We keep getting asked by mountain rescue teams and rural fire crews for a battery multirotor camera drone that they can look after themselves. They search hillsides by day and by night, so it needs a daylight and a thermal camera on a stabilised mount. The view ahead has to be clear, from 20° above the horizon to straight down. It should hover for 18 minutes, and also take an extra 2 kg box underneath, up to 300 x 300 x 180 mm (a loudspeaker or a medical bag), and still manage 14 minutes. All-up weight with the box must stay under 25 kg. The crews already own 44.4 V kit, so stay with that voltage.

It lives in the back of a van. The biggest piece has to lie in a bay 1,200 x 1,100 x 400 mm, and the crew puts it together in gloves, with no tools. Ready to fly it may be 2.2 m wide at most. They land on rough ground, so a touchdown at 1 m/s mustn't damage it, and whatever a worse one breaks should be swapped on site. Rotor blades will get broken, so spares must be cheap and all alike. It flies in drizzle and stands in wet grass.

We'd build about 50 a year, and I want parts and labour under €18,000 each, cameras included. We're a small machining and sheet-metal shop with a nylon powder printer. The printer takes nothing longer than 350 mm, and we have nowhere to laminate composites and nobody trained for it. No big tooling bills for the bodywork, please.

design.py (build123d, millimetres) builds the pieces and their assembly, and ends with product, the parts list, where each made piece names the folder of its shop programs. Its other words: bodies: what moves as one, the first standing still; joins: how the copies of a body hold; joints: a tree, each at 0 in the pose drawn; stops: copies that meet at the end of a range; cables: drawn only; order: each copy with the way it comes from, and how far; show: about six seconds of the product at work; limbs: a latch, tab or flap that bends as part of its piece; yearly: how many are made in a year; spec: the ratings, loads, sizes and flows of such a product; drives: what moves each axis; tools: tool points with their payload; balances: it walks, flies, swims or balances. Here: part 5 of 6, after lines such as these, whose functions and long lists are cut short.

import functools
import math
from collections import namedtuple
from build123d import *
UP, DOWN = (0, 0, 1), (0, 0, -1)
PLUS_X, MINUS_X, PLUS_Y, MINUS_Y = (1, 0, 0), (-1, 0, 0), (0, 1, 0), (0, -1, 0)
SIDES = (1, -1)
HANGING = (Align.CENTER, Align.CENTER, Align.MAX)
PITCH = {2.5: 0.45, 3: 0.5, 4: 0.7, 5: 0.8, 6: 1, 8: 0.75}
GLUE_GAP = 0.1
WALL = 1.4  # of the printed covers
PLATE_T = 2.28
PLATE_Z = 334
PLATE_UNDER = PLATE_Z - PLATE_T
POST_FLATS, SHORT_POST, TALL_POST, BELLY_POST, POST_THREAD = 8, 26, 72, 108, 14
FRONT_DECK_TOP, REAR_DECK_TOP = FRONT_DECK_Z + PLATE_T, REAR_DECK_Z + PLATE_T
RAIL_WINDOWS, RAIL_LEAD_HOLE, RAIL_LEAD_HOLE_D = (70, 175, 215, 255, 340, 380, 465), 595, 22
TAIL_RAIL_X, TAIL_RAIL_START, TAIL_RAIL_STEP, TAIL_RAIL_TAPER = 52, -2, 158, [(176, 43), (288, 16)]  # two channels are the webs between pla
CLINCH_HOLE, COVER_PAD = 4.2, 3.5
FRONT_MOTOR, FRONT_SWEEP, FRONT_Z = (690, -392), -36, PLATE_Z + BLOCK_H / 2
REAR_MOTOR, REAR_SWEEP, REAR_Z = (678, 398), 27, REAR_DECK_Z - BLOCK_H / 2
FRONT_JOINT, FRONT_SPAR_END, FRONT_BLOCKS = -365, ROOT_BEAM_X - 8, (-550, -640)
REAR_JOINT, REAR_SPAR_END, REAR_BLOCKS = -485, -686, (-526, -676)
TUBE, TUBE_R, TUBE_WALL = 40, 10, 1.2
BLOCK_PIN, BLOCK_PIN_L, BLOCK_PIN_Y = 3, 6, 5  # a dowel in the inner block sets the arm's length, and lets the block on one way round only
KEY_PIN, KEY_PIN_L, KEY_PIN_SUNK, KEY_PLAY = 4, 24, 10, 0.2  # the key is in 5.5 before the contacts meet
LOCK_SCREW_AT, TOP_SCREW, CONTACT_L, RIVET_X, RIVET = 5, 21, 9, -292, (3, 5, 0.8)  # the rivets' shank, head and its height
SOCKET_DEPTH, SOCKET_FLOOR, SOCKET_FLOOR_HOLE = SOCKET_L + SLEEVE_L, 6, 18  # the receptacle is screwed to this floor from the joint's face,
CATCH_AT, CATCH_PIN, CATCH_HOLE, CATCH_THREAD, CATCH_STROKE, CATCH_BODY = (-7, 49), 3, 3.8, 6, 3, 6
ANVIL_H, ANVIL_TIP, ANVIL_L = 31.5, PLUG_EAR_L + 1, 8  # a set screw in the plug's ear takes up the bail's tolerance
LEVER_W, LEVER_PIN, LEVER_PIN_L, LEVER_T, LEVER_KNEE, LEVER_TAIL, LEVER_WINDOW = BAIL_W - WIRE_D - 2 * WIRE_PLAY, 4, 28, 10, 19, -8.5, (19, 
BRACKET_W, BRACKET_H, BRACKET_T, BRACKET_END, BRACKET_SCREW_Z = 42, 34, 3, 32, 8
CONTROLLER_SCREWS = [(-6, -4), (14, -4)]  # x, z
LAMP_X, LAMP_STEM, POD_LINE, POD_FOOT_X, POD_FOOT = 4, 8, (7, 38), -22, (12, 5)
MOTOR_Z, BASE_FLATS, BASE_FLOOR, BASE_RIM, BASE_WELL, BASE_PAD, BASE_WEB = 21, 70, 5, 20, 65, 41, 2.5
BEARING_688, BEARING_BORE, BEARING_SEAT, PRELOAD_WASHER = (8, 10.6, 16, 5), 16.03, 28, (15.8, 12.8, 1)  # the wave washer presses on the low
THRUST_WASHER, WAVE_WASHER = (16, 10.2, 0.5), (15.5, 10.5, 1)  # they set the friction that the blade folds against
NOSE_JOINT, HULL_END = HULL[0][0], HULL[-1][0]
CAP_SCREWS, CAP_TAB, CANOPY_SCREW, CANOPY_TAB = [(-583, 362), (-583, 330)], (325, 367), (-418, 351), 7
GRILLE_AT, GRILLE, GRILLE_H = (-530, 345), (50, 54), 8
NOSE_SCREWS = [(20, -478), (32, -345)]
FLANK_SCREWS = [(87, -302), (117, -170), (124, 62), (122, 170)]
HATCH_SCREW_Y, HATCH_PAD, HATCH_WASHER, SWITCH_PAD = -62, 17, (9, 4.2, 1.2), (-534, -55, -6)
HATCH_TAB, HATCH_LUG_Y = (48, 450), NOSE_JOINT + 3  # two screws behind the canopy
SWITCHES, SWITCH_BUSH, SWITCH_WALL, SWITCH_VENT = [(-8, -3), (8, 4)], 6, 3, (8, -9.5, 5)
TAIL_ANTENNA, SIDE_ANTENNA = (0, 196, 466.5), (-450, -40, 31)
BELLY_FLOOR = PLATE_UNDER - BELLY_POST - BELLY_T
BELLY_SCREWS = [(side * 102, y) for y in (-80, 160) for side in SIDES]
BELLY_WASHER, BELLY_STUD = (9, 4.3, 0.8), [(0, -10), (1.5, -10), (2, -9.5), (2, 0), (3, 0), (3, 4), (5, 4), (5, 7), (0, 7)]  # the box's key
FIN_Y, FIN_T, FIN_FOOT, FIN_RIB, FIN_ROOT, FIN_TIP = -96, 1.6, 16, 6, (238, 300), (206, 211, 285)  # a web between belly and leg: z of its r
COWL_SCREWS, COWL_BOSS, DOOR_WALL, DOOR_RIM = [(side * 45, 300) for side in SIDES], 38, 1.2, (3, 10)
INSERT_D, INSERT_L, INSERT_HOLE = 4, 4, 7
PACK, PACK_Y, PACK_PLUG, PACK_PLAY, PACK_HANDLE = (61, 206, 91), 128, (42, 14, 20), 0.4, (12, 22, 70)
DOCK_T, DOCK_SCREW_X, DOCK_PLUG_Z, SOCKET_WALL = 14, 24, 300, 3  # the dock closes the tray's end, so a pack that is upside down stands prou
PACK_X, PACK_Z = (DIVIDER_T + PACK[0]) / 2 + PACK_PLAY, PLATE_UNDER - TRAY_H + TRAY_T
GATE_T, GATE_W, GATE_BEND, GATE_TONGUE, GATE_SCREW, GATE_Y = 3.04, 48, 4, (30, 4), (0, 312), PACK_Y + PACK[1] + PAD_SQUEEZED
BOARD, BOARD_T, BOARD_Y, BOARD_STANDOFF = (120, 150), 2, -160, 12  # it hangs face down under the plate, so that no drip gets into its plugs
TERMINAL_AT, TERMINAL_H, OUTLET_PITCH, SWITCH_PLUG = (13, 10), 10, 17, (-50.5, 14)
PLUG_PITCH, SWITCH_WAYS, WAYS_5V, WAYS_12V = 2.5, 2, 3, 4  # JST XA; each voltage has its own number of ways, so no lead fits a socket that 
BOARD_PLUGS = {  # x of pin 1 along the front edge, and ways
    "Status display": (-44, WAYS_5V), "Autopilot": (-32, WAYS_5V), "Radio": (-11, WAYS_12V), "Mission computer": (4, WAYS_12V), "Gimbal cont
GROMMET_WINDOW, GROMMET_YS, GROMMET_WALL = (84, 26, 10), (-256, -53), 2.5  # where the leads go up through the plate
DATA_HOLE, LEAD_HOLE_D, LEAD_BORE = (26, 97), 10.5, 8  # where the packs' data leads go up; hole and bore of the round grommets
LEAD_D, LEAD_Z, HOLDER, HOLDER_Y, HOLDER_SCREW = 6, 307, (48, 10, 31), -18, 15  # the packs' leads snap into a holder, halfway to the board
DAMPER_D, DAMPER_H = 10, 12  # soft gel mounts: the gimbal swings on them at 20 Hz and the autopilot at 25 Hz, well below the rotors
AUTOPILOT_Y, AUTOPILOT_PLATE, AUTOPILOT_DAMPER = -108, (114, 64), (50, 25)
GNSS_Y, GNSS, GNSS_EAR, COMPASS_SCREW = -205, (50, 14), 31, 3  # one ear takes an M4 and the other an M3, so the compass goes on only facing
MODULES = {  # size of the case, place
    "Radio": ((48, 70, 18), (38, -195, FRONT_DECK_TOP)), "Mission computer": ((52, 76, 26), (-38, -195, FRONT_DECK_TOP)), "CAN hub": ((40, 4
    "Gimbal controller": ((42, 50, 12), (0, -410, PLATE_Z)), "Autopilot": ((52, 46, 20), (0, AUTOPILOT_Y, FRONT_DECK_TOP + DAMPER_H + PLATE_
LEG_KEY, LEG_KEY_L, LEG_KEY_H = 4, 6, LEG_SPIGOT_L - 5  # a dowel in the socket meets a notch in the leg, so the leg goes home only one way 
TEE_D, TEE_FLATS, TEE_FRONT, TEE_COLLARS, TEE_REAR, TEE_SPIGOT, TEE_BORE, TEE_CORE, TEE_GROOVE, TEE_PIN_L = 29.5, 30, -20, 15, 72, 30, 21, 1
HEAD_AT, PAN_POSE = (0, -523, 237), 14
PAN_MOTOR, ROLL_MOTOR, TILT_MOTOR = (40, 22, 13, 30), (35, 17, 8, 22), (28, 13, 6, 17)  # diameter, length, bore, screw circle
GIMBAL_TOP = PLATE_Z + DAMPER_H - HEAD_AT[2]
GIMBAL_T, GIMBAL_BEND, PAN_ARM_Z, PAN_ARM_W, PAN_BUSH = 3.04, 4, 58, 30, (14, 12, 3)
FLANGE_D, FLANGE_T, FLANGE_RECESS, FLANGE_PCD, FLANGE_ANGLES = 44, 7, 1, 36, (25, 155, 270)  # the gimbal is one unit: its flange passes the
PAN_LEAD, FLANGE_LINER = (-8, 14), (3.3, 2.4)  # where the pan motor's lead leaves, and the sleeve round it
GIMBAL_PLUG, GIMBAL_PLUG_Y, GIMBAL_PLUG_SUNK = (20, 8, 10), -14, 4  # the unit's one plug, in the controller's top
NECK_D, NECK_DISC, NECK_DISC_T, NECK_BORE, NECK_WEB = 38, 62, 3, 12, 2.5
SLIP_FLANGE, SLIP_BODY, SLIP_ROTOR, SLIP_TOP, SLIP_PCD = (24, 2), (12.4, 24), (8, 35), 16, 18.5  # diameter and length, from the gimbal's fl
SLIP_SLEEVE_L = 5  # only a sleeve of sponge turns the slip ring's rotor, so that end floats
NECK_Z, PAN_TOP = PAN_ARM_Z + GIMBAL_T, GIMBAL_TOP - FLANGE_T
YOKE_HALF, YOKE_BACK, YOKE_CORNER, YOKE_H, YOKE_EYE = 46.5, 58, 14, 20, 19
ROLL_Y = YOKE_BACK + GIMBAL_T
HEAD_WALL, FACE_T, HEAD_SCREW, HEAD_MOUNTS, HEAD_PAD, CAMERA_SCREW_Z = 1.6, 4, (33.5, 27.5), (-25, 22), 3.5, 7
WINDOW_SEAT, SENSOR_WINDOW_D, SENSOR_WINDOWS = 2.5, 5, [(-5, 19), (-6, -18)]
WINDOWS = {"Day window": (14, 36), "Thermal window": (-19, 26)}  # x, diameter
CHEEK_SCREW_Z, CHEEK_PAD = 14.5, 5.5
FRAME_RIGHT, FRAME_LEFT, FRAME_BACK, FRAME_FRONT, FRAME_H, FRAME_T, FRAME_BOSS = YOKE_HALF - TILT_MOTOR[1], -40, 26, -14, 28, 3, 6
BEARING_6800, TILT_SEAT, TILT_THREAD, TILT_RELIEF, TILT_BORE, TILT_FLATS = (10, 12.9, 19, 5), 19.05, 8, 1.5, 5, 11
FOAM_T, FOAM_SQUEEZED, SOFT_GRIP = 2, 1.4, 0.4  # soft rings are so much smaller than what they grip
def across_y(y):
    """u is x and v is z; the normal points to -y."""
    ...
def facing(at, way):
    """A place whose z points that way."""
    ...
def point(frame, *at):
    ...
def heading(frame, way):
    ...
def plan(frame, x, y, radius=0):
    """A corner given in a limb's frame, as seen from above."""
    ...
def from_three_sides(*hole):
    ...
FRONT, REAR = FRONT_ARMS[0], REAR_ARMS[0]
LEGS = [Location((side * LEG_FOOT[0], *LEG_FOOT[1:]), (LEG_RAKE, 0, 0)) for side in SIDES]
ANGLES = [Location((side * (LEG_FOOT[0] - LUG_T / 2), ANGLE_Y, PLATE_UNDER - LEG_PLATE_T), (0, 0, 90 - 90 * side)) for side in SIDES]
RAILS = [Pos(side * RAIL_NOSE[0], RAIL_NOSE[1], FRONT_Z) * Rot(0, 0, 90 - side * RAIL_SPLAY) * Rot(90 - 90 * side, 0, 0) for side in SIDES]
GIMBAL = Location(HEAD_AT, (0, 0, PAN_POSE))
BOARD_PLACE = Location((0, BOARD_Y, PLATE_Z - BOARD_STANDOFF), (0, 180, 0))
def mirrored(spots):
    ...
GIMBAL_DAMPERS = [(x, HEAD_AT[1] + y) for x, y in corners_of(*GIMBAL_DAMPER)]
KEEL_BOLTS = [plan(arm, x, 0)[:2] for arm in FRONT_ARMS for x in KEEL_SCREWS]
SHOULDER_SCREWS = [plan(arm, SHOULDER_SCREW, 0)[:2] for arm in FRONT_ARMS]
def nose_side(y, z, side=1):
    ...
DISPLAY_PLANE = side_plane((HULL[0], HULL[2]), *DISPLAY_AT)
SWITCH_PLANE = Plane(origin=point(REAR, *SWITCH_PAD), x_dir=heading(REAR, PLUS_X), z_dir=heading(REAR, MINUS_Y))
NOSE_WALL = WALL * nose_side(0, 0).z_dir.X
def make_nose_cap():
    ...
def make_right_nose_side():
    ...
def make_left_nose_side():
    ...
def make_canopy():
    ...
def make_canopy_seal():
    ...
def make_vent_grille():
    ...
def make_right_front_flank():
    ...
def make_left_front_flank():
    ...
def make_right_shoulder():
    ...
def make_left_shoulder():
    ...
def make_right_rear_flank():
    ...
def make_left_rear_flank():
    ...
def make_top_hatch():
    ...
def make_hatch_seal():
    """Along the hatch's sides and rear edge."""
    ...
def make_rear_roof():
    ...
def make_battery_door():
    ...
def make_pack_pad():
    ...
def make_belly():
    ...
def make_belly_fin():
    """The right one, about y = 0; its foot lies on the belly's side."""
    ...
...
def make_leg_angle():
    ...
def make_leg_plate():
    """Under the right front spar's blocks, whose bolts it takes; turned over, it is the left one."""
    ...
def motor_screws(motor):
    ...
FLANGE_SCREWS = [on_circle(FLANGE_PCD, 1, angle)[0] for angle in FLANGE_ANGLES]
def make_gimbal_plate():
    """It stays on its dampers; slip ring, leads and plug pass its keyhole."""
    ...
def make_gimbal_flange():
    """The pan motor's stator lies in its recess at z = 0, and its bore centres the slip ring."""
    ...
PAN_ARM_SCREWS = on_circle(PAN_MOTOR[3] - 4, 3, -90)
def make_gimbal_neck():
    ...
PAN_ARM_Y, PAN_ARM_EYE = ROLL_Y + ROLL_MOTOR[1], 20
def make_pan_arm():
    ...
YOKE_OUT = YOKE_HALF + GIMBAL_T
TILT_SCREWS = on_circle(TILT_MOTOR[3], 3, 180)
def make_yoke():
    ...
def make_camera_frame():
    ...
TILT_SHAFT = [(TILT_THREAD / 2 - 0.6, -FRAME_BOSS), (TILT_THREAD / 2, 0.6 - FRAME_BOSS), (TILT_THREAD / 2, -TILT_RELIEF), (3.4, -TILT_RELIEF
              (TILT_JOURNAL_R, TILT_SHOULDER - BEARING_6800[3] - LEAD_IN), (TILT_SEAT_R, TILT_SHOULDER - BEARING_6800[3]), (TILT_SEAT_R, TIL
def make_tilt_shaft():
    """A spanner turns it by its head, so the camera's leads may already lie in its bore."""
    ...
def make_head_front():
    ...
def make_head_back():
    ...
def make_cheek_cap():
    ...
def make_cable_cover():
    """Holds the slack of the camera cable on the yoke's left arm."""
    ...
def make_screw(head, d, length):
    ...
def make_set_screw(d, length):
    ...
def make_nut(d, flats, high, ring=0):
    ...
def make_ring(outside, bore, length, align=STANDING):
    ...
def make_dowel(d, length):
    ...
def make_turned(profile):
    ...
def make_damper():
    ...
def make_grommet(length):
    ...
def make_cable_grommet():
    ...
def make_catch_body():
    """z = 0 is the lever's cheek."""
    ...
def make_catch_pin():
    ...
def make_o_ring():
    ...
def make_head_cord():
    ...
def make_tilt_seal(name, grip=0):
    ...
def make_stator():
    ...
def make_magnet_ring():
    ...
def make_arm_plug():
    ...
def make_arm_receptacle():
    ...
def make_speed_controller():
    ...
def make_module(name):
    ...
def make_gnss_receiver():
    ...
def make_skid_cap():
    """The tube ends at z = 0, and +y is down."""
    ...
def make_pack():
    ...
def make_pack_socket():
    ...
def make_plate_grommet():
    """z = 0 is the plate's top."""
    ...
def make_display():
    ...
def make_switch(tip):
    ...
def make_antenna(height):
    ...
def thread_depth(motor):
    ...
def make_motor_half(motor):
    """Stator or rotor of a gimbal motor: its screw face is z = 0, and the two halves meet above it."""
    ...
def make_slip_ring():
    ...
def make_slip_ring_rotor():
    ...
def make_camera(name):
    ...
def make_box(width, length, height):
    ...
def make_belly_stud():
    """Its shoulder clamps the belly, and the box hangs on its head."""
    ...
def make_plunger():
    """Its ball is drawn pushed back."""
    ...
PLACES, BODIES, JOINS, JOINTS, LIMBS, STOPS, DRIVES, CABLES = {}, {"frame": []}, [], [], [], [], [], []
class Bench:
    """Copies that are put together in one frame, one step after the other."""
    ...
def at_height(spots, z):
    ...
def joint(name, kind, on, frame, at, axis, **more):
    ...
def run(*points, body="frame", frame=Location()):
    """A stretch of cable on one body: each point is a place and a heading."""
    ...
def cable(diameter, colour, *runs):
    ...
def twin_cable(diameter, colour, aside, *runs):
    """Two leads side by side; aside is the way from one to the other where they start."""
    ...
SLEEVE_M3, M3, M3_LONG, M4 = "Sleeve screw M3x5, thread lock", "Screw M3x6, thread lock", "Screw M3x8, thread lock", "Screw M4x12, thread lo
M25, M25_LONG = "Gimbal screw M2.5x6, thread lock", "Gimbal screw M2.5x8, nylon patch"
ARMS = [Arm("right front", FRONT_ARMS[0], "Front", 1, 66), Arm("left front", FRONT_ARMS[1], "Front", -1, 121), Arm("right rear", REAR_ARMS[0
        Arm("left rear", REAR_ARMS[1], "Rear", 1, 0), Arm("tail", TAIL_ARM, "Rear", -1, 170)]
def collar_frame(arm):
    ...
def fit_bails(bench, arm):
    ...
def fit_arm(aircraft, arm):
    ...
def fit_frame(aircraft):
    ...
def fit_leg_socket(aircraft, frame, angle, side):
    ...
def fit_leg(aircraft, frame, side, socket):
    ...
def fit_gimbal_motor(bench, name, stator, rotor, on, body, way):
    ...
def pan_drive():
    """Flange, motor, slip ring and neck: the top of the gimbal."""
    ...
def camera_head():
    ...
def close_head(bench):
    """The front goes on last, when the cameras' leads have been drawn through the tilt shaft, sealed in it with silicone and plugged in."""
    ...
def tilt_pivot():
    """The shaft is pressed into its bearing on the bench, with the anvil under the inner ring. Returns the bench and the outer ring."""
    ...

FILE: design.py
def gimbal():
    """It is built, wired and calibrated on the bench."""
    pan, bench = pan_drive(), Bench(GIMBAL, "roll")
    arm = pan.put("Pan arm", way=DOWN, travel=80)
    pan.put("Pan bush", Pos(0, 0, PAN_ARM_Z), DOWN, 20, (arm, "press"))
    pan.put("Roll bush", facing((0, PAN_ARM_Y, 0), PLUS_Y), PLUS_Y, 20, (arm, "press"))
    pan.put_all(M25_LONG, at_height(PAN_ARM_SCREWS, PAN_ARM_Z), DOWN, 100)
    yoke = bench.put("Yoke")
    bench.put("Roll bush", facing((0, YOKE_BACK, 0), PLUS_Y), PLUS_Y, 20, (yoke, "press"))
    halves = fit_gimbal_motor(bench, "Roll", Plane(origin=(0, PAN_ARM_Y, 0), x_dir=PLUS_X, z_dir=MINUS_Y), Plane(origin=(0, ROLL_Y, 0), x_dir=MINUS_X, z_dir=PLUS_Y), "pan", "roll", PLUS_Y)
    bench.put_all(M25, [(x, YOKE_BACK, z) for x, z in motor_screws(ROLL_MOTOR)], MINUS_Y, 100)
    bench.take("head", camera_head(), MINUS_Y, 120)
    bench.put_all(M25, [(YOKE_OUT, y, z) for y, z in TILT_SCREWS], PLUS_X)
    pivot, outer = tilt_pivot()
    bench.take("tilt pivot", pivot, MINUS_X, 40)
    JOINS.append([outer, yoke, "glue"])  # as the shaft is screwed into the camera frame, with thread lock, the outer ring slides to its place in retaining compound
    close_head(bench.turned_to(GIMBAL, "tilt"))
    for side in SIDES:
        bench.put("Cheek cap", Rot(0, 90 - 90 * side, 0), (side, 0, 0), 40)
        bench.put_all(M25_LONG, [(side * (YOKE_OUT + CHEEK_PAD), 0, up * CHEEK_SCREW_Z) for up in SIDES], (side, 0, 0))
    bench.put("Cable cover", way=MINUS_X, travel=40, join=(yoke, "glue"))
    pan.take("yoke", bench, MINUS_Y, 260)
    pan.put_all(M25, [(x, PAN_ARM_Y + GIMBAL_T, z) for x, z in motor_screws(ROLL_MOTOR)], PLUS_Y, 30)
    joint("roll", "hinge", "pan", GIMBAL, (0, ROLL_Y + ROLL_MOTOR[1] / 2, 0), PLUS_Y, range=[-40, 40])
    joint("tilt", "hinge", "roll", GIMBAL, (0, 0, 0), PLUS_X, range=[-30, 100])
    DRIVES.append({"joint": "roll", "by": halves, "rated": 0.12, "peak": 0.24, "speed": 200})
    return pan


def fit_gimbal(aircraft):
    """With the canopy off, three screws and one plug free it, and it comes down out of the nose."""
    aircraft.put_all("Gimbal damper", at_height(GIMBAL_DAMPERS, PLATE_Z))
    mount, ((*_, height), (x, y, z)) = aircraft.turned_to(Pos(*HEAD_AT)), MODULES["Gimbal controller"]
    mount.put("Gimbal plate", Pos(0, 0, GIMBAL_TOP), UP, 80)
    aircraft.put_all(M3, at_height(GIMBAL_DAMPERS, PLATE_Z + DAMPER_H + PLATE_T))
    aircraft.take("gimbal", gimbal(), DOWN, 100)
    mount.put_all(M3_LONG, at_height(FLANGE_SCREWS, GIMBAL_TOP + PLATE_T))
    aircraft.put("Gimbal plug", Pos(x, y + GIMBAL_PLUG_Y, z + height - GIMBAL_PLUG_SUNK), UP, 60, ("Gimbal controller-1", "press"))


def fit_nose(aircraft):
    for side, word in zip(SIDES, ("Right", "Left")):
        bench, way, screws = Bench(), nose_side(0, 0, side).z_dir, [(side * x, y) for x, y in NOSE_SCREWS]
        half = bench.put(f"{word} nose side")
        bench.put_all("Insert M3", at_height(screws, PLATE_UNDER), join=(half, "press"))
        bench.put_all("Insert M4", [nose_side(y, z, side).offset(-NOSE_WALL).origin for y, z in CAP_SCREWS], way, join=(half, "press"))
        bench.put("Vent grille", nose_side(*GRILLE_AT, side).location, way, 40, (half, "glue"))
        aircraft.take(f"{word.lower()} nose side", bench, DOWN, 150)
        aircraft.put_all(M3, at_height(screws, PLATE_Z), travel=100)


def fit_covers(aircraft):
    hood = Bench()
    roof = hood.put("Rear roof")
    hood.put("Tail antenna", Pos(*TAIL_ANTENNA), UP, 30, (roof, "glue"))
    for side, word in zip(SIDES, ("Right", "Left")):
        front, rear = Bench(), Bench()
        for bench, piece, screws in ((front, f"{word} front flank", FLANK_SCREWS[:2]), (rear, f"{word} rear flank", FLANK_SCREWS[2:])):
            flank = bench.put(piece)
            bench.put_all("Insert M3", [(side * x, y, PLATE_Z) for x, y in screws], DOWN, 80, (flank, "press"))
        front.put_all("Insert M3", [(side * HATCH_TAB[0], HATCH_LUG_Y, HATCH_TAB[1])], MINUS_Y, 20, (f"{word} front flank-1", "press"))
        front.put(f"{word} shoulder", way=(side, 1, 0), travel=60, join=(f"{word} front flank-1", "glue"))
        if side > 0:
            front.put("Status display", DISPLAY_PLANE.location, -DISPLAY_PLANE.z_dir, 100, ("Right front flank-1", "glue"))
            for piece, (u, v) in zip(("Power switch", "Arming button"), SWITCHES):
                rear.put(piece, SWITCH_PLANE.location * Pos(u, v, 0), -SWITCH_PLANE.z_dir, 20)
                rear.put("Switch nut", SWITCH_PLANE.location * Pos(u, v, 0), SWITCH_PLANE.z_dir, 20)
            rear.put("Side antenna", Pos(point(REAR, *SIDE_ANTENNA)) * Rot(0, 0, 50), UP, 30, (flank, "glue"))
        aircraft.take(f"{word.lower()} front flank", front, UP, 220)
        hood.take(f"{word.lower()} rear flank", rear, (side, 0, 0), 60)
        JOINS.append([flank, roof, "glue"])
    aircraft.take("hood", hood, UP, 220)
    aircraft.put_all(M3, at_height(mirrored(FLANK_SCREWS), PLATE_UNDER), DOWN, 130)
    aircraft.put_all(M3_LONG, at_height(SHOULDER_SCREWS, FRONT_DECK_TOP + COVER_PAD), travel=120)
    for arm in ARMS[:2]:
        bench = aircraft.turned_to(arm.frame)
        bench.put("Front fairing")
        bench.screw(M3_LONG, from_three_sides(FAIRING_SCREW, TUBE / 2, 3, 0), FAIRING_PAD)
        fit_bails(bench, arm)
        keel = Bench(arm.frame)
        shell = keel.put("Keel")
        for plane in map(keel_side, SIDES):
            keel.put_all("Insert M4", [plane.origin], plane.z_dir, 20, (shell, "press"))
            keel.put_all("Nose screw M4x6, nylon patch", [plane.origin], plane.z_dir, 20)
        bench.take(arm.name + " keel", keel, DOWN, 100)
    aircraft.put_all(M3_LONG, at_height(KEEL_BOLTS, PLATE_UNDER - COVER_PAD), DOWN, 130)
    belly = Bench()
    shell = belly.put("Belly")
    for side in SIDES:
        belly.put("Belly fin", Location((0, FIN_Y, 0), (0, 0, 90 - 90 * side)), (side, 0, 0), 20, (shell, "glue"))
    aircraft.take("belly", belly, DOWN, 130)
    aircraft.put_all("Belly washer", at_height(BELLY_SCREWS, BELLY_FLOOR), DOWN)
    aircraft.put_all("Belly stud, nylon patch", at_height(BELLY_SCREWS, BELLY_FLOOR - BELLY_WASHER[2]), DOWN)
    hatch, seat = Bench(), FRONT_DECK_TOP + TALL_POST + HATCH_PAD
    hatch.put("Hatch seal", way=DOWN, travel=60, join=(hatch.put("Top hatch"), "glue"))
    aircraft.take("hatch", hatch, UP, 60)
    aircraft.put_all("Sealing washer", [(0, HATCH_SCREW_Y, seat)])
    aircraft.put_all("Hatch screw M4x25, thread lock", [(0, HATCH_SCREW_Y, seat + HATCH_WASHER[2])])
    aircraft.put_all(M3, [(side * HATCH_TAB[0], NOSE_JOINT, HATCH_TAB[1]) for side in SIDES], MINUS_Y)
    aircraft.put("Nose cap", way=MINUS_Y, travel=100)
    canopy = Bench()
    name = canopy.put("Canopy")
    canopy.put("Canopy seal", way=PLUS_Y, travel=30, join=(name, "glue"))
    for side in SIDES:
        tab = nose_side(*CANOPY_SCREW, side)
        canopy.put_all("Insert M3", [tab.offset(-CANOPY_TAB).origin], tab.z_dir, join=(name, "press"))
    aircraft.take("canopy", canopy, UP, 160)
    for side in SIDES:
        tab = nose_side(*CANOPY_SCREW, side)
        aircraft.put_all(M3, [tab.offset(2.5 - CANOPY_TAB).origin], tab.z_dir)
        aircraft.put_all("Nose screw M4x6, nylon patch", [nose_side(y, z, side).origin for y, z in CAP_SCREWS], tab.z_dir)


def fit_packs(aircraft):
    for side in SIDES:
        aircraft.put("Battery pack", Pos(side * PACK_X, PACK_Y, PACK_Z), PLUS_Y, 250)
    gate = Bench()
    gate.put("Pack pad", Location(across_y(GATE_Y)) * Pos(0, PACK_Z + PACK[2] / 2, 0), MINUS_Y, 60, (gate.put("Pack gate"), "glue"))
    aircraft.take("pack gate", gate, path=[[0, 0, 8], [0, 80, 0]])
    aircraft.put_all("Gate screw, nylon patch", [(*GATE_SCREW, PLATE_Z + GATE_T)], travel=30)
    aircraft.put("Battery door", way=PLUS_Y, travel=220)
    aircraft.put_all("Thumb screw, nylon patch", at_height(COWL_SCREWS, PLATE_Z + COWL_BOSS), travel=130)


def board_lead(name, x):
    """From a plug on the board's front edge, up through the front grommet at x."""
    first, ways = BOARD_PLUGS[name]
    return (point(BOARD_PLACE, first + PLUG_PITCH * (ways - 1) / 2, -BOARD[1] / 2, BOARD_T + 3), MINUS_Y), ((x, GROMMET_YS[0], PLATE_Z), UP)


def lay_power_cables():
    socket_y, outlet_y, pole = PACK_Y - DOCK_T - 6, BOARD_Y + BOARD[1] / 2 + 5, PACK_PLUG[0] / 4
    for x in LEAD_XS:
        z = DOCK_PLUG_Z + x - TERMINAL_AT[0]
        cable(LEAD_D, "blue", run(((PACK_X - pole, socket_y, z), MINUS_Y), ((0, socket_y - PACK_X + pole, z), MINUS_X), ((pole - PACK_X, socket_y, z), PLUS_Y)))
        for side, colour in zip(SIDES, ("red", "black")):
            cable(LEAD_D, colour, run(((side * (PACK_X + pole + x - TERMINAL_AT[0]), socket_y, DOCK_PLUG_Z), MINUS_Y), *(((side * x, y, LEAD_Z), MINUS_Y) for y in (HOLDER_Y + 20, BOARD_Y + TERMINAL_AT[1]))))
    hub_y, hub_top = MODULES["CAN hub"][1][1], PLATE_Z + MODULES["CAN hub"][0][2]
    for arm, side in zip(ARMS, (*SIDES, *SIDES, 0)):
        if arm.kind == "Front":
            x, mouth, (u, v, _) = 2 * OUTLET_PITCH * side, FRONT_SPAR_END - 3, plan(RAILS[0], RAIL_LEAD_HOLE, 0)
            power = [((side * 43, -27, 354), (side * 0.6, 1, 0.15)), ((side * u, v, FRONT_Z + 2), (side, 0.9, 0))]
            signal = [((side * 15, hub_y - 14, hub_top), UP), ((side * 33, 35, 364), (side, -0.7, 0)), ((side * u, v, FRONT_Z - 6), (side, 0.2, -0.1))]
        elif side:
            x, mouth = OUTLET_PITCH * side, REAR_SPAR_END - 28
            power = [((side * 14, 30, 374), (0, 1, 0.25))]
            signal = [((side * 12, hub_y + 2, hub_top), UP)]
        else:
            x, mouth = 0, REAR_SPAR_END - 6
            power = [((0, -44, 376), UP), ((0, -43, 402), UP)]
            signal = [((0, hub_y - 17, hub_top), UP), ((0, 6, 384), (0, -1, 0.3)), ((0, -24, 409), UP)]
        outlet = [((x, outlet_y, BOARD_PLACE.position.Z - BOARD_T - 4), PLUS_Y), ((x, GROMMET_YS[1] - 3, PLATE_UNDER - 2.5), (0, 2, 3))]
        for diameter, colour, z, start in ((7, "black", 0, outlet + power), (3, "white", -5.5, signal)):
            cable(diameter, colour, run(*start), run(((mouth, 0, z), PLUS_X), frame=arm.frame), run(((-SOCKET_DEPTH, 0, z), PLUS_X), frame=collar_frame(arm)))
    for x, y in mirrored([DATA_HOLE]):  # each pack's monitor reports to the hub
        cable(2.5, "white", run(((x, socket_y, DOCK_PLUG_Z + 10), MINUS_Y), ((x, y, PLATE_Z - 12), UP), ((x, y, hub_top + 2), UP), ((x / 2, hub_y + 16, hub_top), DOWN)))


def lay_avionics_cables():
    deck, pilot = FRONT_DECK_TOP + 6, MODULES["Autopilot"][1][2] + 9
    for name, x, end in (("Radio", 25, -230), ("Mission computer", -27, -233)):
        cable(3, "red", run(*board_lead(name, x / 2), ((x, -262, deck - 12), UP), ((x, -249, deck), PLUS_Y), ((x, end, deck), PLUS_Y)))
    cable(2.5, "red", run(*board_lead("Autopilot", 27), ((29, -236, 364), PLUS_Y), ((34.5, -122, 364), PLUS_Y), ((34.5, AUTOPILOT_Y + 2, 380), UP), ((34.5, AUTOPILOT_Y + 2, pilot - 8.5), UP), ((26, AUTOPILOT_Y + 2, pilot), MINUS_X)))
    cable(2.5, "white", run(((-8, -85, pilot), PLUS_Y), ((-10, -46, 396), (0, 1, -0.3)), ((-8, -8, 390), (0, 1, -0.3)), ((-6.5, 12, 362), (0, 0.4, -1)), ((-11, 39, 341), PLUS_Y)))  # autopilot to CAN hub
    cable(2.5, "white", run(((6, -131, pilot), MINUS_Y), ((9, -170, 416), (0, -1, 0.6)), ((10, GNSS_Y + 14, FRONT_DECK_TOP + TALL_POST), UP)))  # to the GNSS receiver
    cable(2.5, "white", run(((13, -131, pilot), MINUS_Y), ((42, -172, 412), (1, -0.6, 0)), ((80, -200, 394), (0.5, -0.6, -0.8))), run(((12, 11, -WALL - 7), UP), frame=DISPLAY_PLANE.location))  # to the display
    cable(2.5, "white", run(((20, -131, pilot), MINUS_Y), ((20, -160, pilot - 9), MINUS_Y)))  # to the radio
    cable(2.5, "white", run(((-20, -131, pilot), MINUS_Y), ((-20, -157, pilot - 3), MINUS_Y)))  # to the computer
    cable(4, "blue", run(((-12, -195, deck + 3), PLUS_X), ((14, -195, deck + 3), PLUS_X)))  # computer to radio
    cable(4, "blue", run(((-22, -233, deck), MINUS_Y), ((-20, -268, deck - 10), (0, -0.7, -1)), ((13, -385, PLATE_Z + 6.5), MINUS_Y)))  # to the gimbal controller
    cable(3, "red", run(*board_lead("Gimbal controller", -32), ((-28, -274, 350), MINUS_Y), ((-13, -385, PLATE_Z + 6.5), MINUS_Y)))
    cable(2.5, "red", run(*board_lead("Status display", 34), ((66, -233, FRONT_Z), PLUS_X)), run(((0, 11, -WALL - 7), UP), frame=DISPLAY_PLANE.location))
    plug = point(BOARD_PLACE, -BOARD[0] / 2, SWITCH_PLUG[1] - PLUG_PITCH * (SWITCH_WAYS - 1) / 2, BOARD_T + 3)
    to_board = [((TAIL_RAIL_X, 30, 372), (-1, -1, 0)), ((34, -10, 364), (-0.2, -1, -0.3)), ((25.5, GROMMET_YS[1], PLATE_Z), (0, -2, -3)), ((40, -74, 325), (1, -0.4, 0)), (plug + (10, 46, 4), MINUS_Y), (plug + (9, 9, 0), MINUS_Y), (plug, MINUS_X)]
    for (u, v), end in zip(SWITCHES, (to_board, [((TAIL_RAIL_X, 66, 370), (-1, 0, -0.3)), ((30, 57, 363), (-1, -0.4, -0.2)), ((16, 54, PLATE_Z + 14), DOWN)])):
        x, z = SWITCH_PAD[0] + u, SWITCH_PAD[2] + v
        cable(1.6, "yellow", run(((x - 3, -37.5, z), MINUS_X), ((-635, -38, z), MINUS_X), frame=REAR), run(((84, 54, REAR_Z + z - 3), MINUS_X), *end))
    x, y, z = SIDE_ANTENNA
    cable(1.2, "brown", run(((51, -160, deck), PLUS_Y), ((68, -128, 396), PLUS_Y), ((90, 0, 398), (0.2, 1, 0))),
          run(((-664, -35, 14), (1, 0.3, 0)), ((-625, -26, 14), PLUS_X), ((-526, -35, 17), PLUS_X), ((-480, -38, 24.5), PLUS_X), ((x - 3, y, z - 5.2), PLUS_X), frame=REAR))
    cable(1.2, "brown", run(((30, -170, FRONT_DECK_TOP + 18), UP), ((20, -120, 445), (0, 1, 0.3)), ((10, 0, 458), PLUS_Y), ((0, 150, 458), PLUS_Y), ((0, 174, 455.3), PLUS_Y), ((0, 191, 455.3), PLUS_Y), (Vector(TAIL_ANTENNA) - (0, 0, 6), UP)))


def lay_gimbal_cables():
    pan, roll, tilt = (dict(body=name, frame=GIMBAL) for name in ("pan", "roll", "tilt"))
    top, under, aside = GIMBAL_TOP, PAN_ARM_Z - 0.7, heading(GIMBAL, PLUS_X)
    (*_, height), (_, y, z) = MODULES["Gimbal controller"]
    plug = Vector(0, y + GIMBAL_PLUG_Y, z + height - GIMBAL_PLUG_SUNK + GIMBAL_PLUG[2]) - HEAD_AT
    for diameter, x, (u, v), end in ((2, -5, PAN_LEAD, PAN_TOP), (3, 3, (0, 0), top + SLIP_TOP)):  # from the plug to the pan motor, and to the slip ring
        cable(diameter, "black", run((plug + (x, 0, 0), UP), ((x, plug.Y / 2, top + SLIP_TOP + 24), MINUS_Y), ((u, v, top + SLIP_TOP + 4), DOWN), ((u, v, end), DOWN), frame=Pos(*HEAD_AT)))
    for x in (-1.3, 0, 1.3):  # from the slip ring: supply with gyro, and micro-coaxial video, to the cameras; phases and encoder to the tilt motor, and to the roll motor
        down = run(((2 * x, 0, top - SLIP_ROTOR[1]), DOWN), ((2 * x, 0, under + 4.5), DOWN), ((2 * x, 4.5, under), PLUS_Y), ((2 * x + 5, 24, under), PLUS_Y), ((2 * x + 5, PAN_ARM_Y - 8, under), PLUS_Y), **pan)
        if x > 0:
            twin_cable(1.2, "black", aside, down, run(((2 * x + 5, PAN_ARM_Y - 2, under - 8), DOWN), ((2 * x + 5, PAN_ARM_Y - 2, 16), DOWN), **pan))
            continue
        back = PAN_ARM_Y + GIMBAL_T
        through = run(((x + 19, PAN_ARM_Y - 2, 42), (0, 0.6, -1)), ((x + 14, back + 3, 22), (-0.6, 0, -1)), ((x + 3, back + 4, 4), (-0.6, 0, -1)), ((x, back - 1, 0), MINUS_Y), **pan)
        through += run(((x, YOKE_BACK + 1.5, 0), MINUS_Y), **roll)
        if x:
            twin_cable(1.2, "black", aside, down, through, run(((-8, YOKE_BACK - 3, 1), MINUS_X), ((-46, 40, 13), MINUS_X), ((-58, 39.5, 7), DOWN), ((-52.5, 38, 0), (1, -0.6, 0)), ((-YOKE_OUT - 1, 30, 0), MINUS_Y), ((-YOKE_OUT - 1, 21, 0), MINUS_Y),
                                                   ((-55.3, 5, 0), MINUS_Y), **roll), run(((-51, 0, 0), PLUS_X), ((-30, 0, 0), PLUS_X), **tilt))
        else:
            twin_cable(1.2, "black", aside, down, through, run(((7, YOKE_BACK - 3, 1), PLUS_X), ((32, YOKE_BACK - 3, 0), (1, -0.4, 0)), ((YOKE_HALF - 1, 38, 0), MINUS_Y), ((YOKE_HALF - 1, TILT_MOTOR[0] / 2, 0), MINUS_Y), **roll))
    cable(1.2, "black", run(((-8, 12, 0), PLUS_X), ((-1, 12, 0), PLUS_X), **tilt))
    cable(1.2, "black", run(((-16, 6, 11), UP), ((-10, 6, 16), PLUS_X), ((4, 6, 16), PLUS_X), **tilt))


AIRCRAFT = Bench()
fit_frame(AIRCRAFT)
LEG_SOCKETS = [fit_leg_socket(AIRCRAFT, *leg) for leg in zip(LEGS, ANGLES, SIDES)]
fit_nose(AIRCRAFT)
fit_gimbal(AIRCRAFT)
fit_covers(AIRCRAFT)
for leg in zip(LEGS, SIDES, LEG_SOCKETS):
    fit_leg(AIRCRAFT, *leg)
for each_arm in ARMS:
    fit_arm(AIRCRAFT, each_arm)
fit_packs(AIRCRAFT)
lay_power_cables()
lay_avionics_cables()
lay_gimbal_cables()


def copies(piece, shape):
    return [shape.moved(place) for place in PLACES[piece]]


if __name__ == "__main__":
    assembly = Compound(children=[
        *copies("Lower plate", make_lower_plate()),  # Lower plate
        *copies("Front deck", make_front_deck()),  # Front deck
        *copies("Rear deck", make_rear_deck()),  # Rear deck
        *copies("Rail", make_rail()),  # Rail
        *copies("Right tail rail", make_right_tail_rail()),  # Right tail rail
        *copies("Left tail rail", make_left_tail_rail()),  # Left tail rail
        *copies("Battery tray", make_battery_tray()),  # Battery tray
        *copies("Battery dock", make_battery_dock()),  # Battery dock
        *copies("Pack gate", make_pack_gate()),  # Pack gate
        *copies("Lead holder", make_lead_holder()),  # Lead holder
        *copies("Spar block", make_block("Spar block")),  # Spar block
        *copies("Rear block", make_block("Rear block")),  # Rear block
        *copies("Tail block", make_block("Tail block")),  # Tail block
        *copies("Root beam", make_root_beam()),  # Root beam
        *copies("Short post", make_post(SHORT_POST)),  # Short post
        *copies("Tall post", make_post(TALL_POST)),  # Tall post
        *copies("Compass post", make_post(TALL_POST, COMPASS_SCREW)),  # Compass post
        *copies("Belly post", make_post(BELLY_POST)),  # Belly post
        *copies("Deck riser", make_deck_riser()),  # Deck riser
        *copies("Autopilot plate", make_autopilot_plate()),  # Autopilot plate
        *copies("Power board", make_power_board()),  # Power board
        *copies("Spar bush", make_spar_bush()),  # Spar bush
        *copies("Front socket collar", make_socket_collar("Front")),  # Front socket collar
        *copies("Rear socket collar", make_socket_collar("Rear")),  # Rear socket collar
        *copies("Front plug collar", make_plug_collar("Front")),  # Front plug collar
        *copies("Rear plug collar", make_plug_collar("Rear")),  # Rear plug collar
        *copies("Tube end", make_tube_end()),  # Tube end
        *copies("Latch lever", make_latch_lever()),  # Latch lever
        *copies("Latch bail", make_wire(*BAIL)),  # Latch bail
        *copies("Motor bracket", make_motor_bracket()),  # Motor bracket
        *copies("Motor base", make_motor_base()),  # Motor base
        *copies("Bearing spacer", make_spacer("Bearing spacer")),  # Bearing spacer
        *copies("Bell spacer", make_spacer("Bell spacer")),  # Bell spacer
        *copies("Motor shaft", make_motor_shaft()),  # Motor shaft
        *copies("Shaft washer", make_shaft_washer()),  # Shaft washer
        *copies("Motor bell", make_motor_bell()),  # Motor bell
        *copies("Rotor hub", make_rotor_hub()),  # Rotor hub
        *copies("Hub cap", make_hub_cap()),  # Hub cap
        *copies("Blade pin", make_blade_pin()),  # Blade pin
        *copies("Blade CCW", make_blade(1)),  # Blade CCW
        *copies("Blade CW", make_blade(-1)),  # Blade CW
        *copies("Pod", make_pod()),  # Pod
        *copies("Nose cap", make_nose_cap()),  # Nose cap
        *copies("Right nose side", make_right_nose_side()),  # Right nose side
        *copies("Left nose side", make_left_nose_side()),  # Left nose side
        *copies("Canopy", make_canopy()),  # Canopy
        *copies("Vent grille", make_vent_grille()),  # Vent grille
        *copies("Right front flank", make_right_front_flank()),  # Right front flank
        *copies("Left front flank", make_left_front_flank()),  # Left front flank
        *copies("Right shoulder", make_right_shoulder()),  # Right shoulder
        *copies("Left shoulder", make_left_shoulder()),  # Left shoulder
        *copies("Right rear flank", make_right_rear_flank()),  # Right rear flank
        *copies("Left rear flank", make_left_rear_flank()),  # Left rear flank
        *copies("Top hatch", make_top_hatch()),  # Top hatch
        *copies("Rear roof", make_rear_roof()),  # Rear roof
        *copies("Battery door", make_battery_door()),  # Battery door
        *copies("Pack pad", make_pack_pad()),  # Pack pad
        *copies("Belly", make_belly()),  # Belly
        *copies("Belly fin", make_belly_fin()),  # Belly fin
        *copies("Front fairing", make_front_fairing()),  # Front fairing
        *copies("Keel", make_keel()),  # Keel
        *copies("Rear fairing", make_rear_fairing()),  # Rear fairing
        *copies("Leg plate", make_leg_plate()),  # Leg plate
        *copies("Leg angle", make_leg_angle()),  # Leg angle
        *copies("Leg socket", make_leg_socket()),  # Leg socket
        *copies("Socket cap", make_socket_cap()),  # Socket cap
        *copies("Plunger boss", make_plunger_boss()),  # Plunger boss
        *copies("Leg clip", make_wire(*CLIP)),  # Leg clip
        *copies("Leg", make_leg()),  # Leg
        *copies("Leg ferrule", make_leg_ferrule()),  # Leg ferrule
        *copies("Skid tee", make_skid_tee()),  # Skid tee
        *copies("Front skid tube", make_skid_tube("Front skid tube")),  # Front skid tube
        *copies("Rear skid tube", make_skid_tube("Rear skid tube")),  # Rear skid tube
        *copies("Gimbal plate", make_gimbal_plate()),  # Gimbal plate
        *copies("Gimbal flange", make_gimbal_flange()),  # Gimbal flange
        *copies("Gimbal neck", make_gimbal_neck()),  # Gimbal neck
        *copies("Pan arm", make_pan_arm()),  # Pan arm
        *copies("Yoke", make_yoke()),  # Yoke
        *copies("Camera frame", make_camera_frame()),  # Camera frame
        *copies("Tilt shaft", make_tilt_shaft()),  # Tilt shaft
        *copies("Head front", make_head_front()),  # Head front
        *copies("Head back", make_head_back()),  # Head back
        *copies("Cheek cap", make_cheek_cap()),  # Cheek cap
        *copies("Cable cover", make_cable_cover()),  # Cable cover
        *copies("Sleeve screw M3x5, thread lock", make_screw("button", 3, 5)),  # Sleeve screw M3x5, thread lock
        *copies("Screw M3x6, thread lock", make_screw("button", 3, 6)),  # Screw M3x6, thread lock
        *copies("Screw M3x8, thread lock", make_screw("button", 3, 8)),  # Screw M3x8, thread lock
        *copies("Tray screw M3x10", make_screw("button", 3, 10)),  # Tray screw M3x10
        *copies("Lock screw M3x12, thread lock", make_screw("button", 3, 12)),  # Lock screw M3x12, thread lock
        *copies("Hub screw M3x20, thread lock", make_screw("button", 3, 20)),  # Hub screw M3x20, thread lock
        *copies("Deck screw M3x35, thread lock", make_screw("cap", 3, 35)),  # Deck screw M3x35, thread lock
        *copies("Nose screw M4x6, nylon patch", make_screw("button", 4, 6)),  # Nose screw M4x6, nylon patch
        *copies("Motor screw M4x8, thread lock", make_screw("button", 4, 8)),  # Motor screw M4x8, thread lock
        *copies("Root screw M4x10, thread lock", make_screw("button", 4, 10)),  # Root screw M4x10, thread lock
        *copies("Belly stud, nylon patch", make_belly_stud()),  # Belly stud, nylon patch
        *copies("Belly washer", make_ring(*BELLY_WASHER)),  # Belly washer
        *copies("Compass screw M4x12, nylon patch", make_screw("button", 4, 12)),  # Compass screw M4x12, nylon patch
        *copies("Compass screw M3x8, nylon patch", make_screw("button", 3, 8)),  # Compass screw M3x8, nylon patch
        *copies("Screw M4x12, thread lock", make_screw("button", 4, 12)),  # Screw M4x12, thread lock
        *copies("Hatch screw M4x25, thread lock", make_screw("button", 4, 25)),  # Hatch screw M4x25, thread lock
        *copies("Block bolt M4x55, thread lock", make_screw("cap", 4, 55)),  # Block bolt M4x55, thread lock
        *copies("Blade bolt M5x10, thread lock", make_screw("button", 5, 10)),  # Blade bolt M5x10, thread lock
        *copies("Leg bolt M6x25", make_screw("button", 6, 25)),  # Leg bolt M6x25
        *copies("Gimbal screw M2.5x6, thread lock", make_screw("button", 2.5, 6)),  # Gimbal screw M2.5x6, thread lock
        *copies("Gimbal screw M2.5x8, nylon patch", make_screw("button", 2.5, 8)),  # Gimbal screw M2.5x8, nylon patch

        *copies("Sealing screw M2.5x6", make_screw("button", 2.5, 6)),  # Sealing screw M2.5x6
        *copies("Latch anvil M5x8, nylon patch", make_set_screw(5, ANVIL_L)),  # Latch anvil M5x8, nylon patch
        *copies("Sleeve washer", make_ring(7, 3.2, 0.5)),  # Sleeve washer
        *copies("Blade wave washer", make_ring(*WAVE_WASHER)),  # Blade wave washer
        *copies("Lock nut M3", make_nut(3, 5.5, 2.4, 4)),  # Lock nut M3
        *copies("Lock nut M6", make_nut(6, 10, 5.2, 7)),  # Lock nut M6
        *copies("Insert M3", make_ring(INSERT_D, 3, INSERT_L, HANGING)),  # Insert M3
        *copies("Long insert M3", make_ring(INSERT_D, 3, 5.7, HANGING)),  # Long insert M3
        *copies("Insert M4", make_ring(INSERT_D + 1, 4, INSERT_L, HANGING)),  # Insert M4
        *copies("Clinch nut", make_turned([(1.5, -0.9), (CLINCH_HOLE / 2, -0.9), (CLINCH_HOLE / 2, 0), (3.15, 0), (3.15, 1.5), (1.5, 1.5)])),  # Clinch nut
        *copies("Board standoff", make_ring(CLINCH_HOLE, 3, BOARD_STANDOFF)),  # Board standoff
        *copies("Key pin", make_dowel(KEY_PIN, KEY_PIN_L)),  # Key pin
        *copies("Blanking pin", make_dowel(KEY_PIN, 14)),  # Blanking pin
        *copies("Block pin", make_dowel(BLOCK_PIN, BLOCK_PIN_L)),  # Block pin
        *copies("Tee pin", make_dowel(4, TEE_PIN_L)),  # Tee pin
        *copies("Leg key", make_dowel(LEG_KEY, LEG_KEY_L)),  # Leg key
        *copies("Lever pin", make_dowel(LEVER_PIN, LEVER_PIN_L)),  # Lever pin
        *copies("Collar seal", make_o_ring()),  # Collar seal
        *copies("Motor bearing", make_ring(BEARING_688[2], BEARING_688[1], BEARING_688[3])),  # Motor bearing
        *copies("Motor bearing inner ring", make_ring(BEARING_688[1], BEARING_688[0], BEARING_688[3])),  # Motor bearing inner ring
        *copies("Tilt bearing", make_ring(BEARING_6800[2], BEARING_6800[1], BEARING_6800[3])),  # Tilt bearing
        *copies("Tilt bearing inner ring", make_ring(BEARING_6800[1], BEARING_6800[0], BEARING_6800[3])),  # Tilt bearing inner ring
        *copies("Front spar", make_tube("Front spar")),  # Front spar
        *copies("Rear spar", make_tube("Rear spar")),  # Rear spar
        *copies("Front arm tube", make_tube("Front arm tube")),  # Front arm tube
        *copies("Rear arm tube", make_tube("Rear arm tube")),  # Rear arm tube
        *copies("Bearing wave washer", make_ring(*PRELOAD_WASHER)),  # Bearing wave washer
        *copies("Blade washer", make_ring(*THRUST_WASHER)),  # Blade washer
        *copies("Safety catch, thread lock", make_catch_body()),  # Safety catch, thread lock
        *copies("Safety catch pin", make_catch_pin()),  # Safety catch pin
        *copies("Motor stator", make_stator()),  # Motor stator
        *copies("Magnet ring", make_magnet_ring()),  # Magnet ring
        *copies("Speed controller", make_speed_controller()),  # Speed controller
        *copies("Navigation lamp", make_turned([(0, -14), (4, -14), (8, -5), (8, 0), (LAMP_STEM / 2, 0), (LAMP_STEM / 2, 4), (0, 4)])),  # Navigation lamp
        *copies("Pod foot", make_turned([(0, 0), (POD_FOOT[0] / 2, 0), (POD_FOOT[0] / 2 - 1, POD_FOOT[1]), (0, POD_FOOT[1])])),  # Pod foot
        *copies("Tube rivet", make_turned([(0, -4), (RIVET[0] / 2, -4), (RIVET[0] / 2, 0), (RIVET[1] / 2, 0), (RIVET[0] / 2, RIVET[2]), (0, RIVET[2])])),  # Tube rivet
        *copies("Arm plug", make_arm_plug()),  # Arm plug
        *copies("Arm receptacle", make_arm_receptacle()),  # Arm receptacle
        *copies("Battery pack", make_pack()),  # Battery pack
        *copies("Pack socket", make_pack_socket()),  # Pack socket
        *copies("Radio", make_module("Radio")),  # Radio
        *copies("Mission computer", make_module("Mission computer")),  # Mission computer
        *copies("CAN hub", make_module("CAN hub")),  # CAN hub
        *copies("Gimbal controller", make_module("Gimbal controller")),  # Gimbal controller
        *copies("Autopilot", make_module("Autopilot")),  # Autopilot
        *copies("GNSS receiver", make_gnss_receiver()),  # GNSS receiver
        *copies("Status display", make_display()),  # Status display
        *copies("Power switch", make_switch([(1.35, 5), (1.6, 13.5), (0, 14.7)])),  # Power switch
        *copies("Arming button", make_switch([(2, 5), (2, 10), (0, 10)])),  # Arming button
        *copies("Switch nut", make_nut(SWITCH_BUSH, 10, 3)),  # Switch nut
        *copies("Side antenna", make_antenna(38)),  # Side antenna
        *copies("Tail antenna", make_antenna(9)),  # Tail antenna
        *copies("Gimbal damper", make_damper()),  # Gimbal damper
        *copies("Autopilot damper", make_damper()),  # Autopilot damper
        *copies("Thumb screw, nylon patch", make_turned([(0, -20), (2, -20), (2, 0), (4, 0), (4, 6), (8, 6), (8, 9.5), (0, 9.5)])),  # Thumb screw, nylon patch
        *copies("Gate screw, nylon patch", make_turned([(0, -8), (1.5, -8), (1.5, 0), (3, 0), (3, 5), (6, 5), (6, 7.5), (0, 7.5)])),  # Gate screw, nylon patch
        *copies("Leg plunger, thread lock", make_plunger()),  # Leg plunger, thread lock
        *copies("Cable grommet", make_cable_grommet()),  # Cable grommet
        *copies("Plate grommet", make_plate_grommet()),  # Plate grommet
        *copies("Hatch seal", make_hatch_seal()),  # Hatch seal
        *copies("Canopy seal", make_canopy_seal()),  # Canopy seal
        *copies("Sealing washer", make_ring(*HATCH_WASHER)),  # Sealing washer
        *copies("Phase grommet", make_grommet(BRACKET_T + BASE_FLOOR)),  # Phase grommet
        *copies("Data grommet", make_grommet(PLATE_T + 1.5)),  # Data grommet
        *copies("Roll bush", make_ring(ROLL_MOTOR[2], 6, 3)),  # Roll bush
        *copies("Pan bush", make_ring(*PAN_BUSH)),  # Pan bush
        *copies("Flange liner", make_ring(*FLANGE_LINER, FLANGE_T)),  # Flange liner
        *copies("Tilt liner", make_ring(TILT_BORE - GLUE_GAP, TILT_BORE - 0.7, TILT_SHAFT[-1][1] - TILT_SHAFT[0][1])),  # Tilt liner
        *copies("Skid cap", make_skid_cap()),  # Skid cap
        *copies("Pan motor stator", make_motor_half(PAN_MOTOR)),  # Pan motor stator
        *copies("Pan motor rotor", make_motor_half(PAN_MOTOR)),  # Pan motor rotor
        *copies("Roll motor stator", make_motor_half(ROLL_MOTOR)),  # Roll motor stator
        *copies("Roll motor rotor", make_motor_half(ROLL_MOTOR)),  # Roll motor rotor
        *copies("Tilt motor stator", make_motor_half(TILT_MOTOR)),  # Tilt motor stator
        *copies("Tilt motor rotor", make_motor_half(TILT_MOTOR)),  # Tilt motor rotor
        *copies("Slip ring", make_slip_ring()),  # Slip ring
        *copies("Slip ring rotor", make_slip_ring_rotor()),  # Slip ring rotor
        *copies("Slip ring sleeve", make_ring(NECK_BORE + SOFT_GRIP, SLIP_ROTOR[0] - SOFT_GRIP, SLIP_SLEEVE_L)),  # Slip ring sleeve
        *copies("Gimbal plug", make_box(*GIMBAL_PLUG)),  # Gimbal plug
        *copies("Head cord", make_head_cord()),  # Head cord
        *copies("Tilt motor seal", make_tilt_seal("Tilt motor seal")),  # Tilt motor seal
        *copies("Tilt shaft seal", make_tilt_seal("Tilt shaft seal", SOFT_GRIP)),  # Tilt shaft seal
        *copies("Head vent", make_ring(8, 0, 0.4)),  # Head vent
        *copies("Day camera", make_camera("Day camera")),  # Day camera
        *copies("Thermal camera", make_camera("Thermal camera")),  # Thermal camera
        *copies("Gyro board", make_box(18, 22, 4)),  # Gyro board
        *copies("Day window", make_ring(WINDOWS["Day window"][1], 0, 2)),  # Day window
        *copies("Thermal window", make_ring(WINDOWS["Thermal window"][1], 0, 2)),  # Thermal window
        *copies("Sensor window", make_ring(SENSOR_WINDOW_D, 0, 2)),  # Sensor window
    ])


AL, SHEET, NYLON, STEEL, WIRE = "aluminium 6061-T6", "aluminium 5052-H32", "PA12", "stainless steel 303", "stainless spring steel 301"
GREY, LIGHT, DARK, CARBON, BLACK, BRIGHT = "#7f838c paint", "#c2c3c6 paint", "#23262c paint", "#4b4e55 plastic", "#1d1e21 anodised", "aluminium"


def made(name, material, finish, **more):
    return {name: {"folder": name.lower().replace(" ", "_"), "material": material, "finish": finish, **more}}


def unit(what, material, finish, grams, **more):
    return {"bought": what, "material": material, "finish": finish, "grams": grams, **more}


def carbon_tube(name):
    """The tube's maker cuts and drills it."""
    length = TUBES[name][1] - TUBES[name][0]
    return unit(f"woven carbon fibre square tube {TUBE} x {TUBE} x {TUBE_WALL}, {length} long", "carbon fibre", CARBON, round(0.26 * length))


def tapped(d, start, end):
    return {"male": False, "d": d, "pitch": PITCH[d], "from": list(start), "to": list(end)}


def stud(d, start, end):
    return {**tapped(d, (0, 0, start), (0, 0, end)), "male": True}


def motor_threads(motor):
    return [tapped(2.5, (x, y, 0), (x, y, thread_depth(motor))) for x, y in motor_screws(motor)]


CATCH = "stainless indexing plunger M6 with a sprung 3 mm pin, 3 mm stroke"
MOTOR = "frameless brushless outrunner motor 5520, 24N28P, 170 rpm/V, 44.4 V, 37 A continuous and 53 A peak, sensorless"
SWITCH_THREADS = [{**stud(SWITCH_BUSH, 5, -SWITCH_WALL), "pitch": 0.75}]
DAMPER_THREADS = [stud(3, 0, -4), tapped(3, (0, 0, DAMPER_H), (0, 0, DAMPER_H - 5))]
CAMERA_THREADS = [tapped(2.5, (0, 0, side * CAMERA_SCREW_Z), (0, -4.5, side * CAMERA_SCREW_Z)) for side in SIDES]
CONTROLLER_THREADS = [tapped(3, (x, BRACKET_T - BRACKET_W / 2, z), (x, BRACKET_T - BRACKET_W / 2 + 5, z)) for x, z in CONTROLLER_SCREWS]
PIECES = {
    **made("Lower plate", AL, BLACK),
    **made("Front deck", AL, BLACK),
    **made("Rear deck", AL, BLACK),
    **made("Rail", SHEET, BLACK),
    **made("Right tail rail", SHEET, BLACK),
    **made("Left tail rail", SHEET, BLACK),
    **made("Battery tray", SHEET, BLACK),
    **made("Battery dock", NYLON, DARK),
    **made("Pack gate", SHEET, BLACK),
    **made("Lead holder", NYLON, "light grey plastic"),
    **made("Spar block", AL, BLACK),
    **made("Rear block", AL, BLACK),
    **made("Tail block", AL, BLACK),
    **made("Root beam", AL, BLACK),
    **made("Short post", AL, BRIGHT),
    **made("Tall post", AL, BRIGHT),
    **made("Compass post", AL, BRIGHT),
    **made("Belly post", AL, BRIGHT),
    **made("Deck riser", AL, BLACK),
    **made("Autopilot plate", AL, BLACK),
    **made("Power board", "FR4", "green plastic"),
    **made("Spar bush", NYLON, "light grey plastic"),
    **made("Front socket collar", AL, BLACK),
    **made("Rear socket collar", AL, BLACK),
    **made("Front plug collar", AL, BLACK),
    **made("Rear plug collar", AL, BLACK),
    **made("Tube end", AL, BLACK),
    **made("Latch lever", AL, BLACK),
    **made("Latch bail", WIRE, "stainless steel"),
    **made("Motor bracket", AL, GREY),
    **made("Motor base", AL, BLACK),
    **made("Bearing spacer", AL, BRIGHT),
    **made("Bell spacer", AL, BRIGHT),
    **made("Motor shaft", STEEL, "stainless steel"),
    **made("Shaft washer", STEEL, "stainless steel"),
    **made("Motor bell", AL, BLACK),
    **made("Rotor hub", AL, BLACK),
    **made("Hub cap", AL, BLACK),
    **made("Blade pin", STEEL, "stainless steel"),
    **made("Blade CCW", "PA6-GF30", "#6f747e plastic"),
    **made("Blade CW", "PA6-GF30", "#6f747e plastic"),
    **made("Pod", NYLON, GREY),
    **made("Nose cap", NYLON, GREY),
    **made("Right nose side", NYLON, GREY),
    **made("Left nose side", NYLON, GREY),
    **made("Canopy", NYLON, GREY),
    **made("Vent grille", NYLON, GREY),
    **made("Right front flank", NYLON, GREY),
    **made("Left front flank", NYLON, GREY),
    **made("Right shoulder", NYLON, GREY),
    **made("Left shoulder", NYLON, GREY),
    **made("Right rear flank", NYLON, GREY),
    **made("Left rear flank", NYLON, GREY),
    **made("Top hatch", NYLON, GREY),
    **made("Rear roof", NYLON, GREY),
    **made("Battery door", NYLON, GREY),
    **made("Pack pad", "foam", "black foam"),
    **made("Belly", "ASA", "#23262c plastic"),
    **made("Belly fin", NYLON, DARK),
    **made("Front fairing", NYLON, GREY),
    **made("Keel", NYLON, DARK),
    **made("Rear fairing", NYLON, GREY),
    **made("Leg plate", AL, BLACK),
    **made("Leg angle", AL, BLACK),
    **made("Leg socket", AL, GREY),
    **made("Socket cap", "ABS", "black plastic"),
    **made("Plunger boss", AL, BRIGHT),
    **made("Leg clip", WIRE, "stainless steel", flexible=True),
    **made("Leg", AL, BLACK),
    **made("Leg ferrule", AL, BRIGHT),
    **made("Skid tee", AL, BLACK),
    **made("Front skid tube", AL, BLACK),
    **made("Rear skid tube", AL, BLACK),
    **made("Gimbal plate", AL, BLACK),
    **made("Gimbal flange", AL, BLACK),
    **made("Gimbal neck", AL, BLACK),
    **made("Pan arm", SHEET, BLACK),
    **made("Yoke", SHEET, BLACK),
    **made("Camera frame", AL, BLACK, threads=[tapped(TILT_THREAD, (FRAME_LEFT, 0, 0), (FRAME_LEFT + FRAME_BOSS, 0, 0))]),
    **made("Tilt shaft", STEEL, "stainless steel", threads=[stud(TILT_THREAD, -TILT_RELIEF, -FRAME_BOSS)]),
    **made("Head front", NYLON, LIGHT),
    **made("Head back", NYLON, LIGHT),
    **made("Cheek cap", NYLON, LIGHT),
    **made("Cable cover", NYLON, DARK),
    "Sleeve screw M3x5, thread lock": {"bought": "ISO7380 M3x5", "finish": "stainless steel"},
    "Screw M3x6, thread lock": {"bought": "ISO7380 M3x6", "finish": "stainless steel"},
    "Screw M3x8, thread lock": {"bought": "ISO7380 M3x8", "finish": "stainless steel"},
    "Tray screw M3x10": {"bought": "ISO7380 M3x10", "finish": "stainless steel"},
    "Lock screw M3x12, thread lock": {"bought": "ISO7380 M3x12", "finish": "stainless steel"},
    "Hub screw M3x20, thread lock": {"bought": "ISO7380 M3x20", "finish": "stainless steel"},
    "Deck screw M3x35, thread lock": {"bought": "ISO4762 M3x35", "finish": "stainless steel"},
    "Nose screw M4x6, nylon patch": {"bought": "ISO7380 M4x6", "finish": "stainless steel"},
    "Motor screw M4x8, thread lock": {"bought": "ISO7380 M4x8", "finish": "stainless steel"},
    "Root screw M4x10, thread lock": {"bought": "ISO7380 M4x10", "finish": "stainless steel"},
    "Belly stud, nylon patch": unit("shoulder screw M4 x 10 with a shoulder 6 x 4, a head 10 x 3, a hex socket and a nylon patch", "stainless steel", "stainless steel", 3.6, threads=[stud(4, 0, -10)]),
    "Belly washer": {"bought": "ISO7089 M4", "finish": "stainless steel"},
    "Compass screw M4x12, nylon patch": {"bought": "ISO7380 M4x12", "finish": "stainless steel"},
    "Compass screw M3x8, nylon patch": {"bought": "ISO7380 M3x8", "finish": "stainless steel"},
    "Screw M4x12, thread lock": {"bought": "ISO7380 M4x12", "finish": "stainless steel"},
    "Hatch screw M4x25, thread lock": {"bought": "ISO7380 M4x25", "finish": "stainless steel"},
    "Block bolt M4x55, thread lock": {"bought": "ISO4762 M4x55", "finish": "stainless steel"},
    "Blade bolt M5x10, thread lock": {"bought": "ISO7380 M5x10", "finish": "stainless steel"},
    "Leg bolt M6x25": {"bought": "ISO7380 M6x25", "finish": "stainless steel"},
    "Gimbal screw M2.5x6, thread lock": {"bought": "ISO7380 M2.5x6", "finish": "stainless steel"},
    "Gimbal screw M2.5x8, nylon patch": {"bought": "ISO7380 M2.5x8", "finish": "blackened steel"},
    "Sealing screw M2.5x6": unit("self-sealing button head screw M2.5 x 6, with a silicone O-ring under its head and a nylon patch", "stainless steel", "stainless steel", 0.3, threads=[stud(2.5, 0, -6)]),
    "Latch anvil M5x8, nylon patch": {"bought": "ISO4026 M5x8", "finish": "stainless steel"},
    "Sleeve washer": {"bought": "ISO7089 M3", "finish": "stainless steel"},
    "Blade wave washer": unit("wave spring 10.5 x 15.5, 2.5 free, 60 N at 1.0", "stainless spring steel 301", "stainless steel", 0.3),
    "Lock nut M3": {"bought": "ISO10511 M3", "finish": "stainless steel"},
    "Lock nut M6": {"bought": "ISO7040 M6", "finish": "stainless steel"},
    "Insert M3": {"bought": "INSERT M3x4"},
    "Long insert M3": {"bought": "INSERT M3x5.7"},
    "Insert M4": {"bought": "INSERT M4x4"},
    "Clinch nut": {"bought": "CLINCH M3"},
    "Board standoff": {"bought": "STANDOFF M3x12"},
    "Key pin": {"bought": "ISO2338 4x24", "finish": "stainless steel"},
    "Blanking pin": {"bought": "ISO2338 4x14", "finish": "stainless steel"},
    "Block pin": {"bought": "ISO2338 3x6", "finish": "stainless steel"},
    "Tee pin": {"bought": "ISO2338 4x28", "finish": "stainless steel"},
    "Leg key": {"bought": "ISO2338 4x6", "finish": "stainless steel"},
    "Lever pin": {"bought": "ISO2338 4x28", "finish": "stainless steel"},
    "Collar seal": {"bought": "ORING 32x1.5"},
    "Motor bearing": {"bought": "BEARING 688"},
    "Motor bearing inner ring": {"bought": "BEARING 688"},
    "Tilt bearing": {"bought": "BEARING 6800"},
    "Tilt bearing inner ring": {"bought": "BEARING 6800"},
    "Front spar": carbon_tube("Front spar"),
    "Rear spar": carbon_tube("Rear spar"),
    "Front arm tube": carbon_tube("Front arm tube"),
    "Rear arm tube": carbon_tube("Rear arm tube"),
    "Bearing wave washer": unit("wave spring washer for a 688 bearing, 15.8 x 12.8, 1.8 free, 25 N at 1.0", "stainless spring steel 301", "stainless steel", 0.1),
    "Blade washer": unit("PTFE thrust washer 10.2 x 16 x 0.5", "PTFE", "white plastic", 0.1),
    "Safety catch, thread lock": unit(CATCH, "stainless steel", "stainless steel", 3, threads=[stud(CATCH_THREAD, 0, (LEVER_FORK - LEVER_W) / 2)]),
    "Safety catch pin": unit(CATCH, "stainless steel", "black plastic", 2),
    "Motor stator": unit(MOTOR, "copper", "copper", 270),
    "Magnet ring": unit(MOTOR, "steel", "nickel", 96),
    "Speed controller": unit("potted speed controller (ESC) 12S 80 A with CAN, an address input, a lamp output and keyed plugs", "aluminium", "#1d1e21 paint", 52, threads=CONTROLLER_THREADS),
    "Navigation lamp": unit("LED navigation lamp 5 V 0.5 W, smoked lens", "PC", "black plastic", 3),
    "Pod foot": unit("self-adhesive rubber bumper 12 x 5", "rubber EPDM", "black rubber", 0.6),
    "Tube rivet": unit("closed nylon push rivet 3 x 4", "PA6", "black plastic", 0.1),
    "Arm plug": unit("polarised round blind-mate plug, 2 x 60 A and 3 signal contacts", "PA6", "yellow plastic", 20),
    "Arm receptacle": unit("polarised front-mounting blind-mate receptacle, floating contacts, 2 x 60 A and 3 signal", "PA6", "yellow plastic", 18),
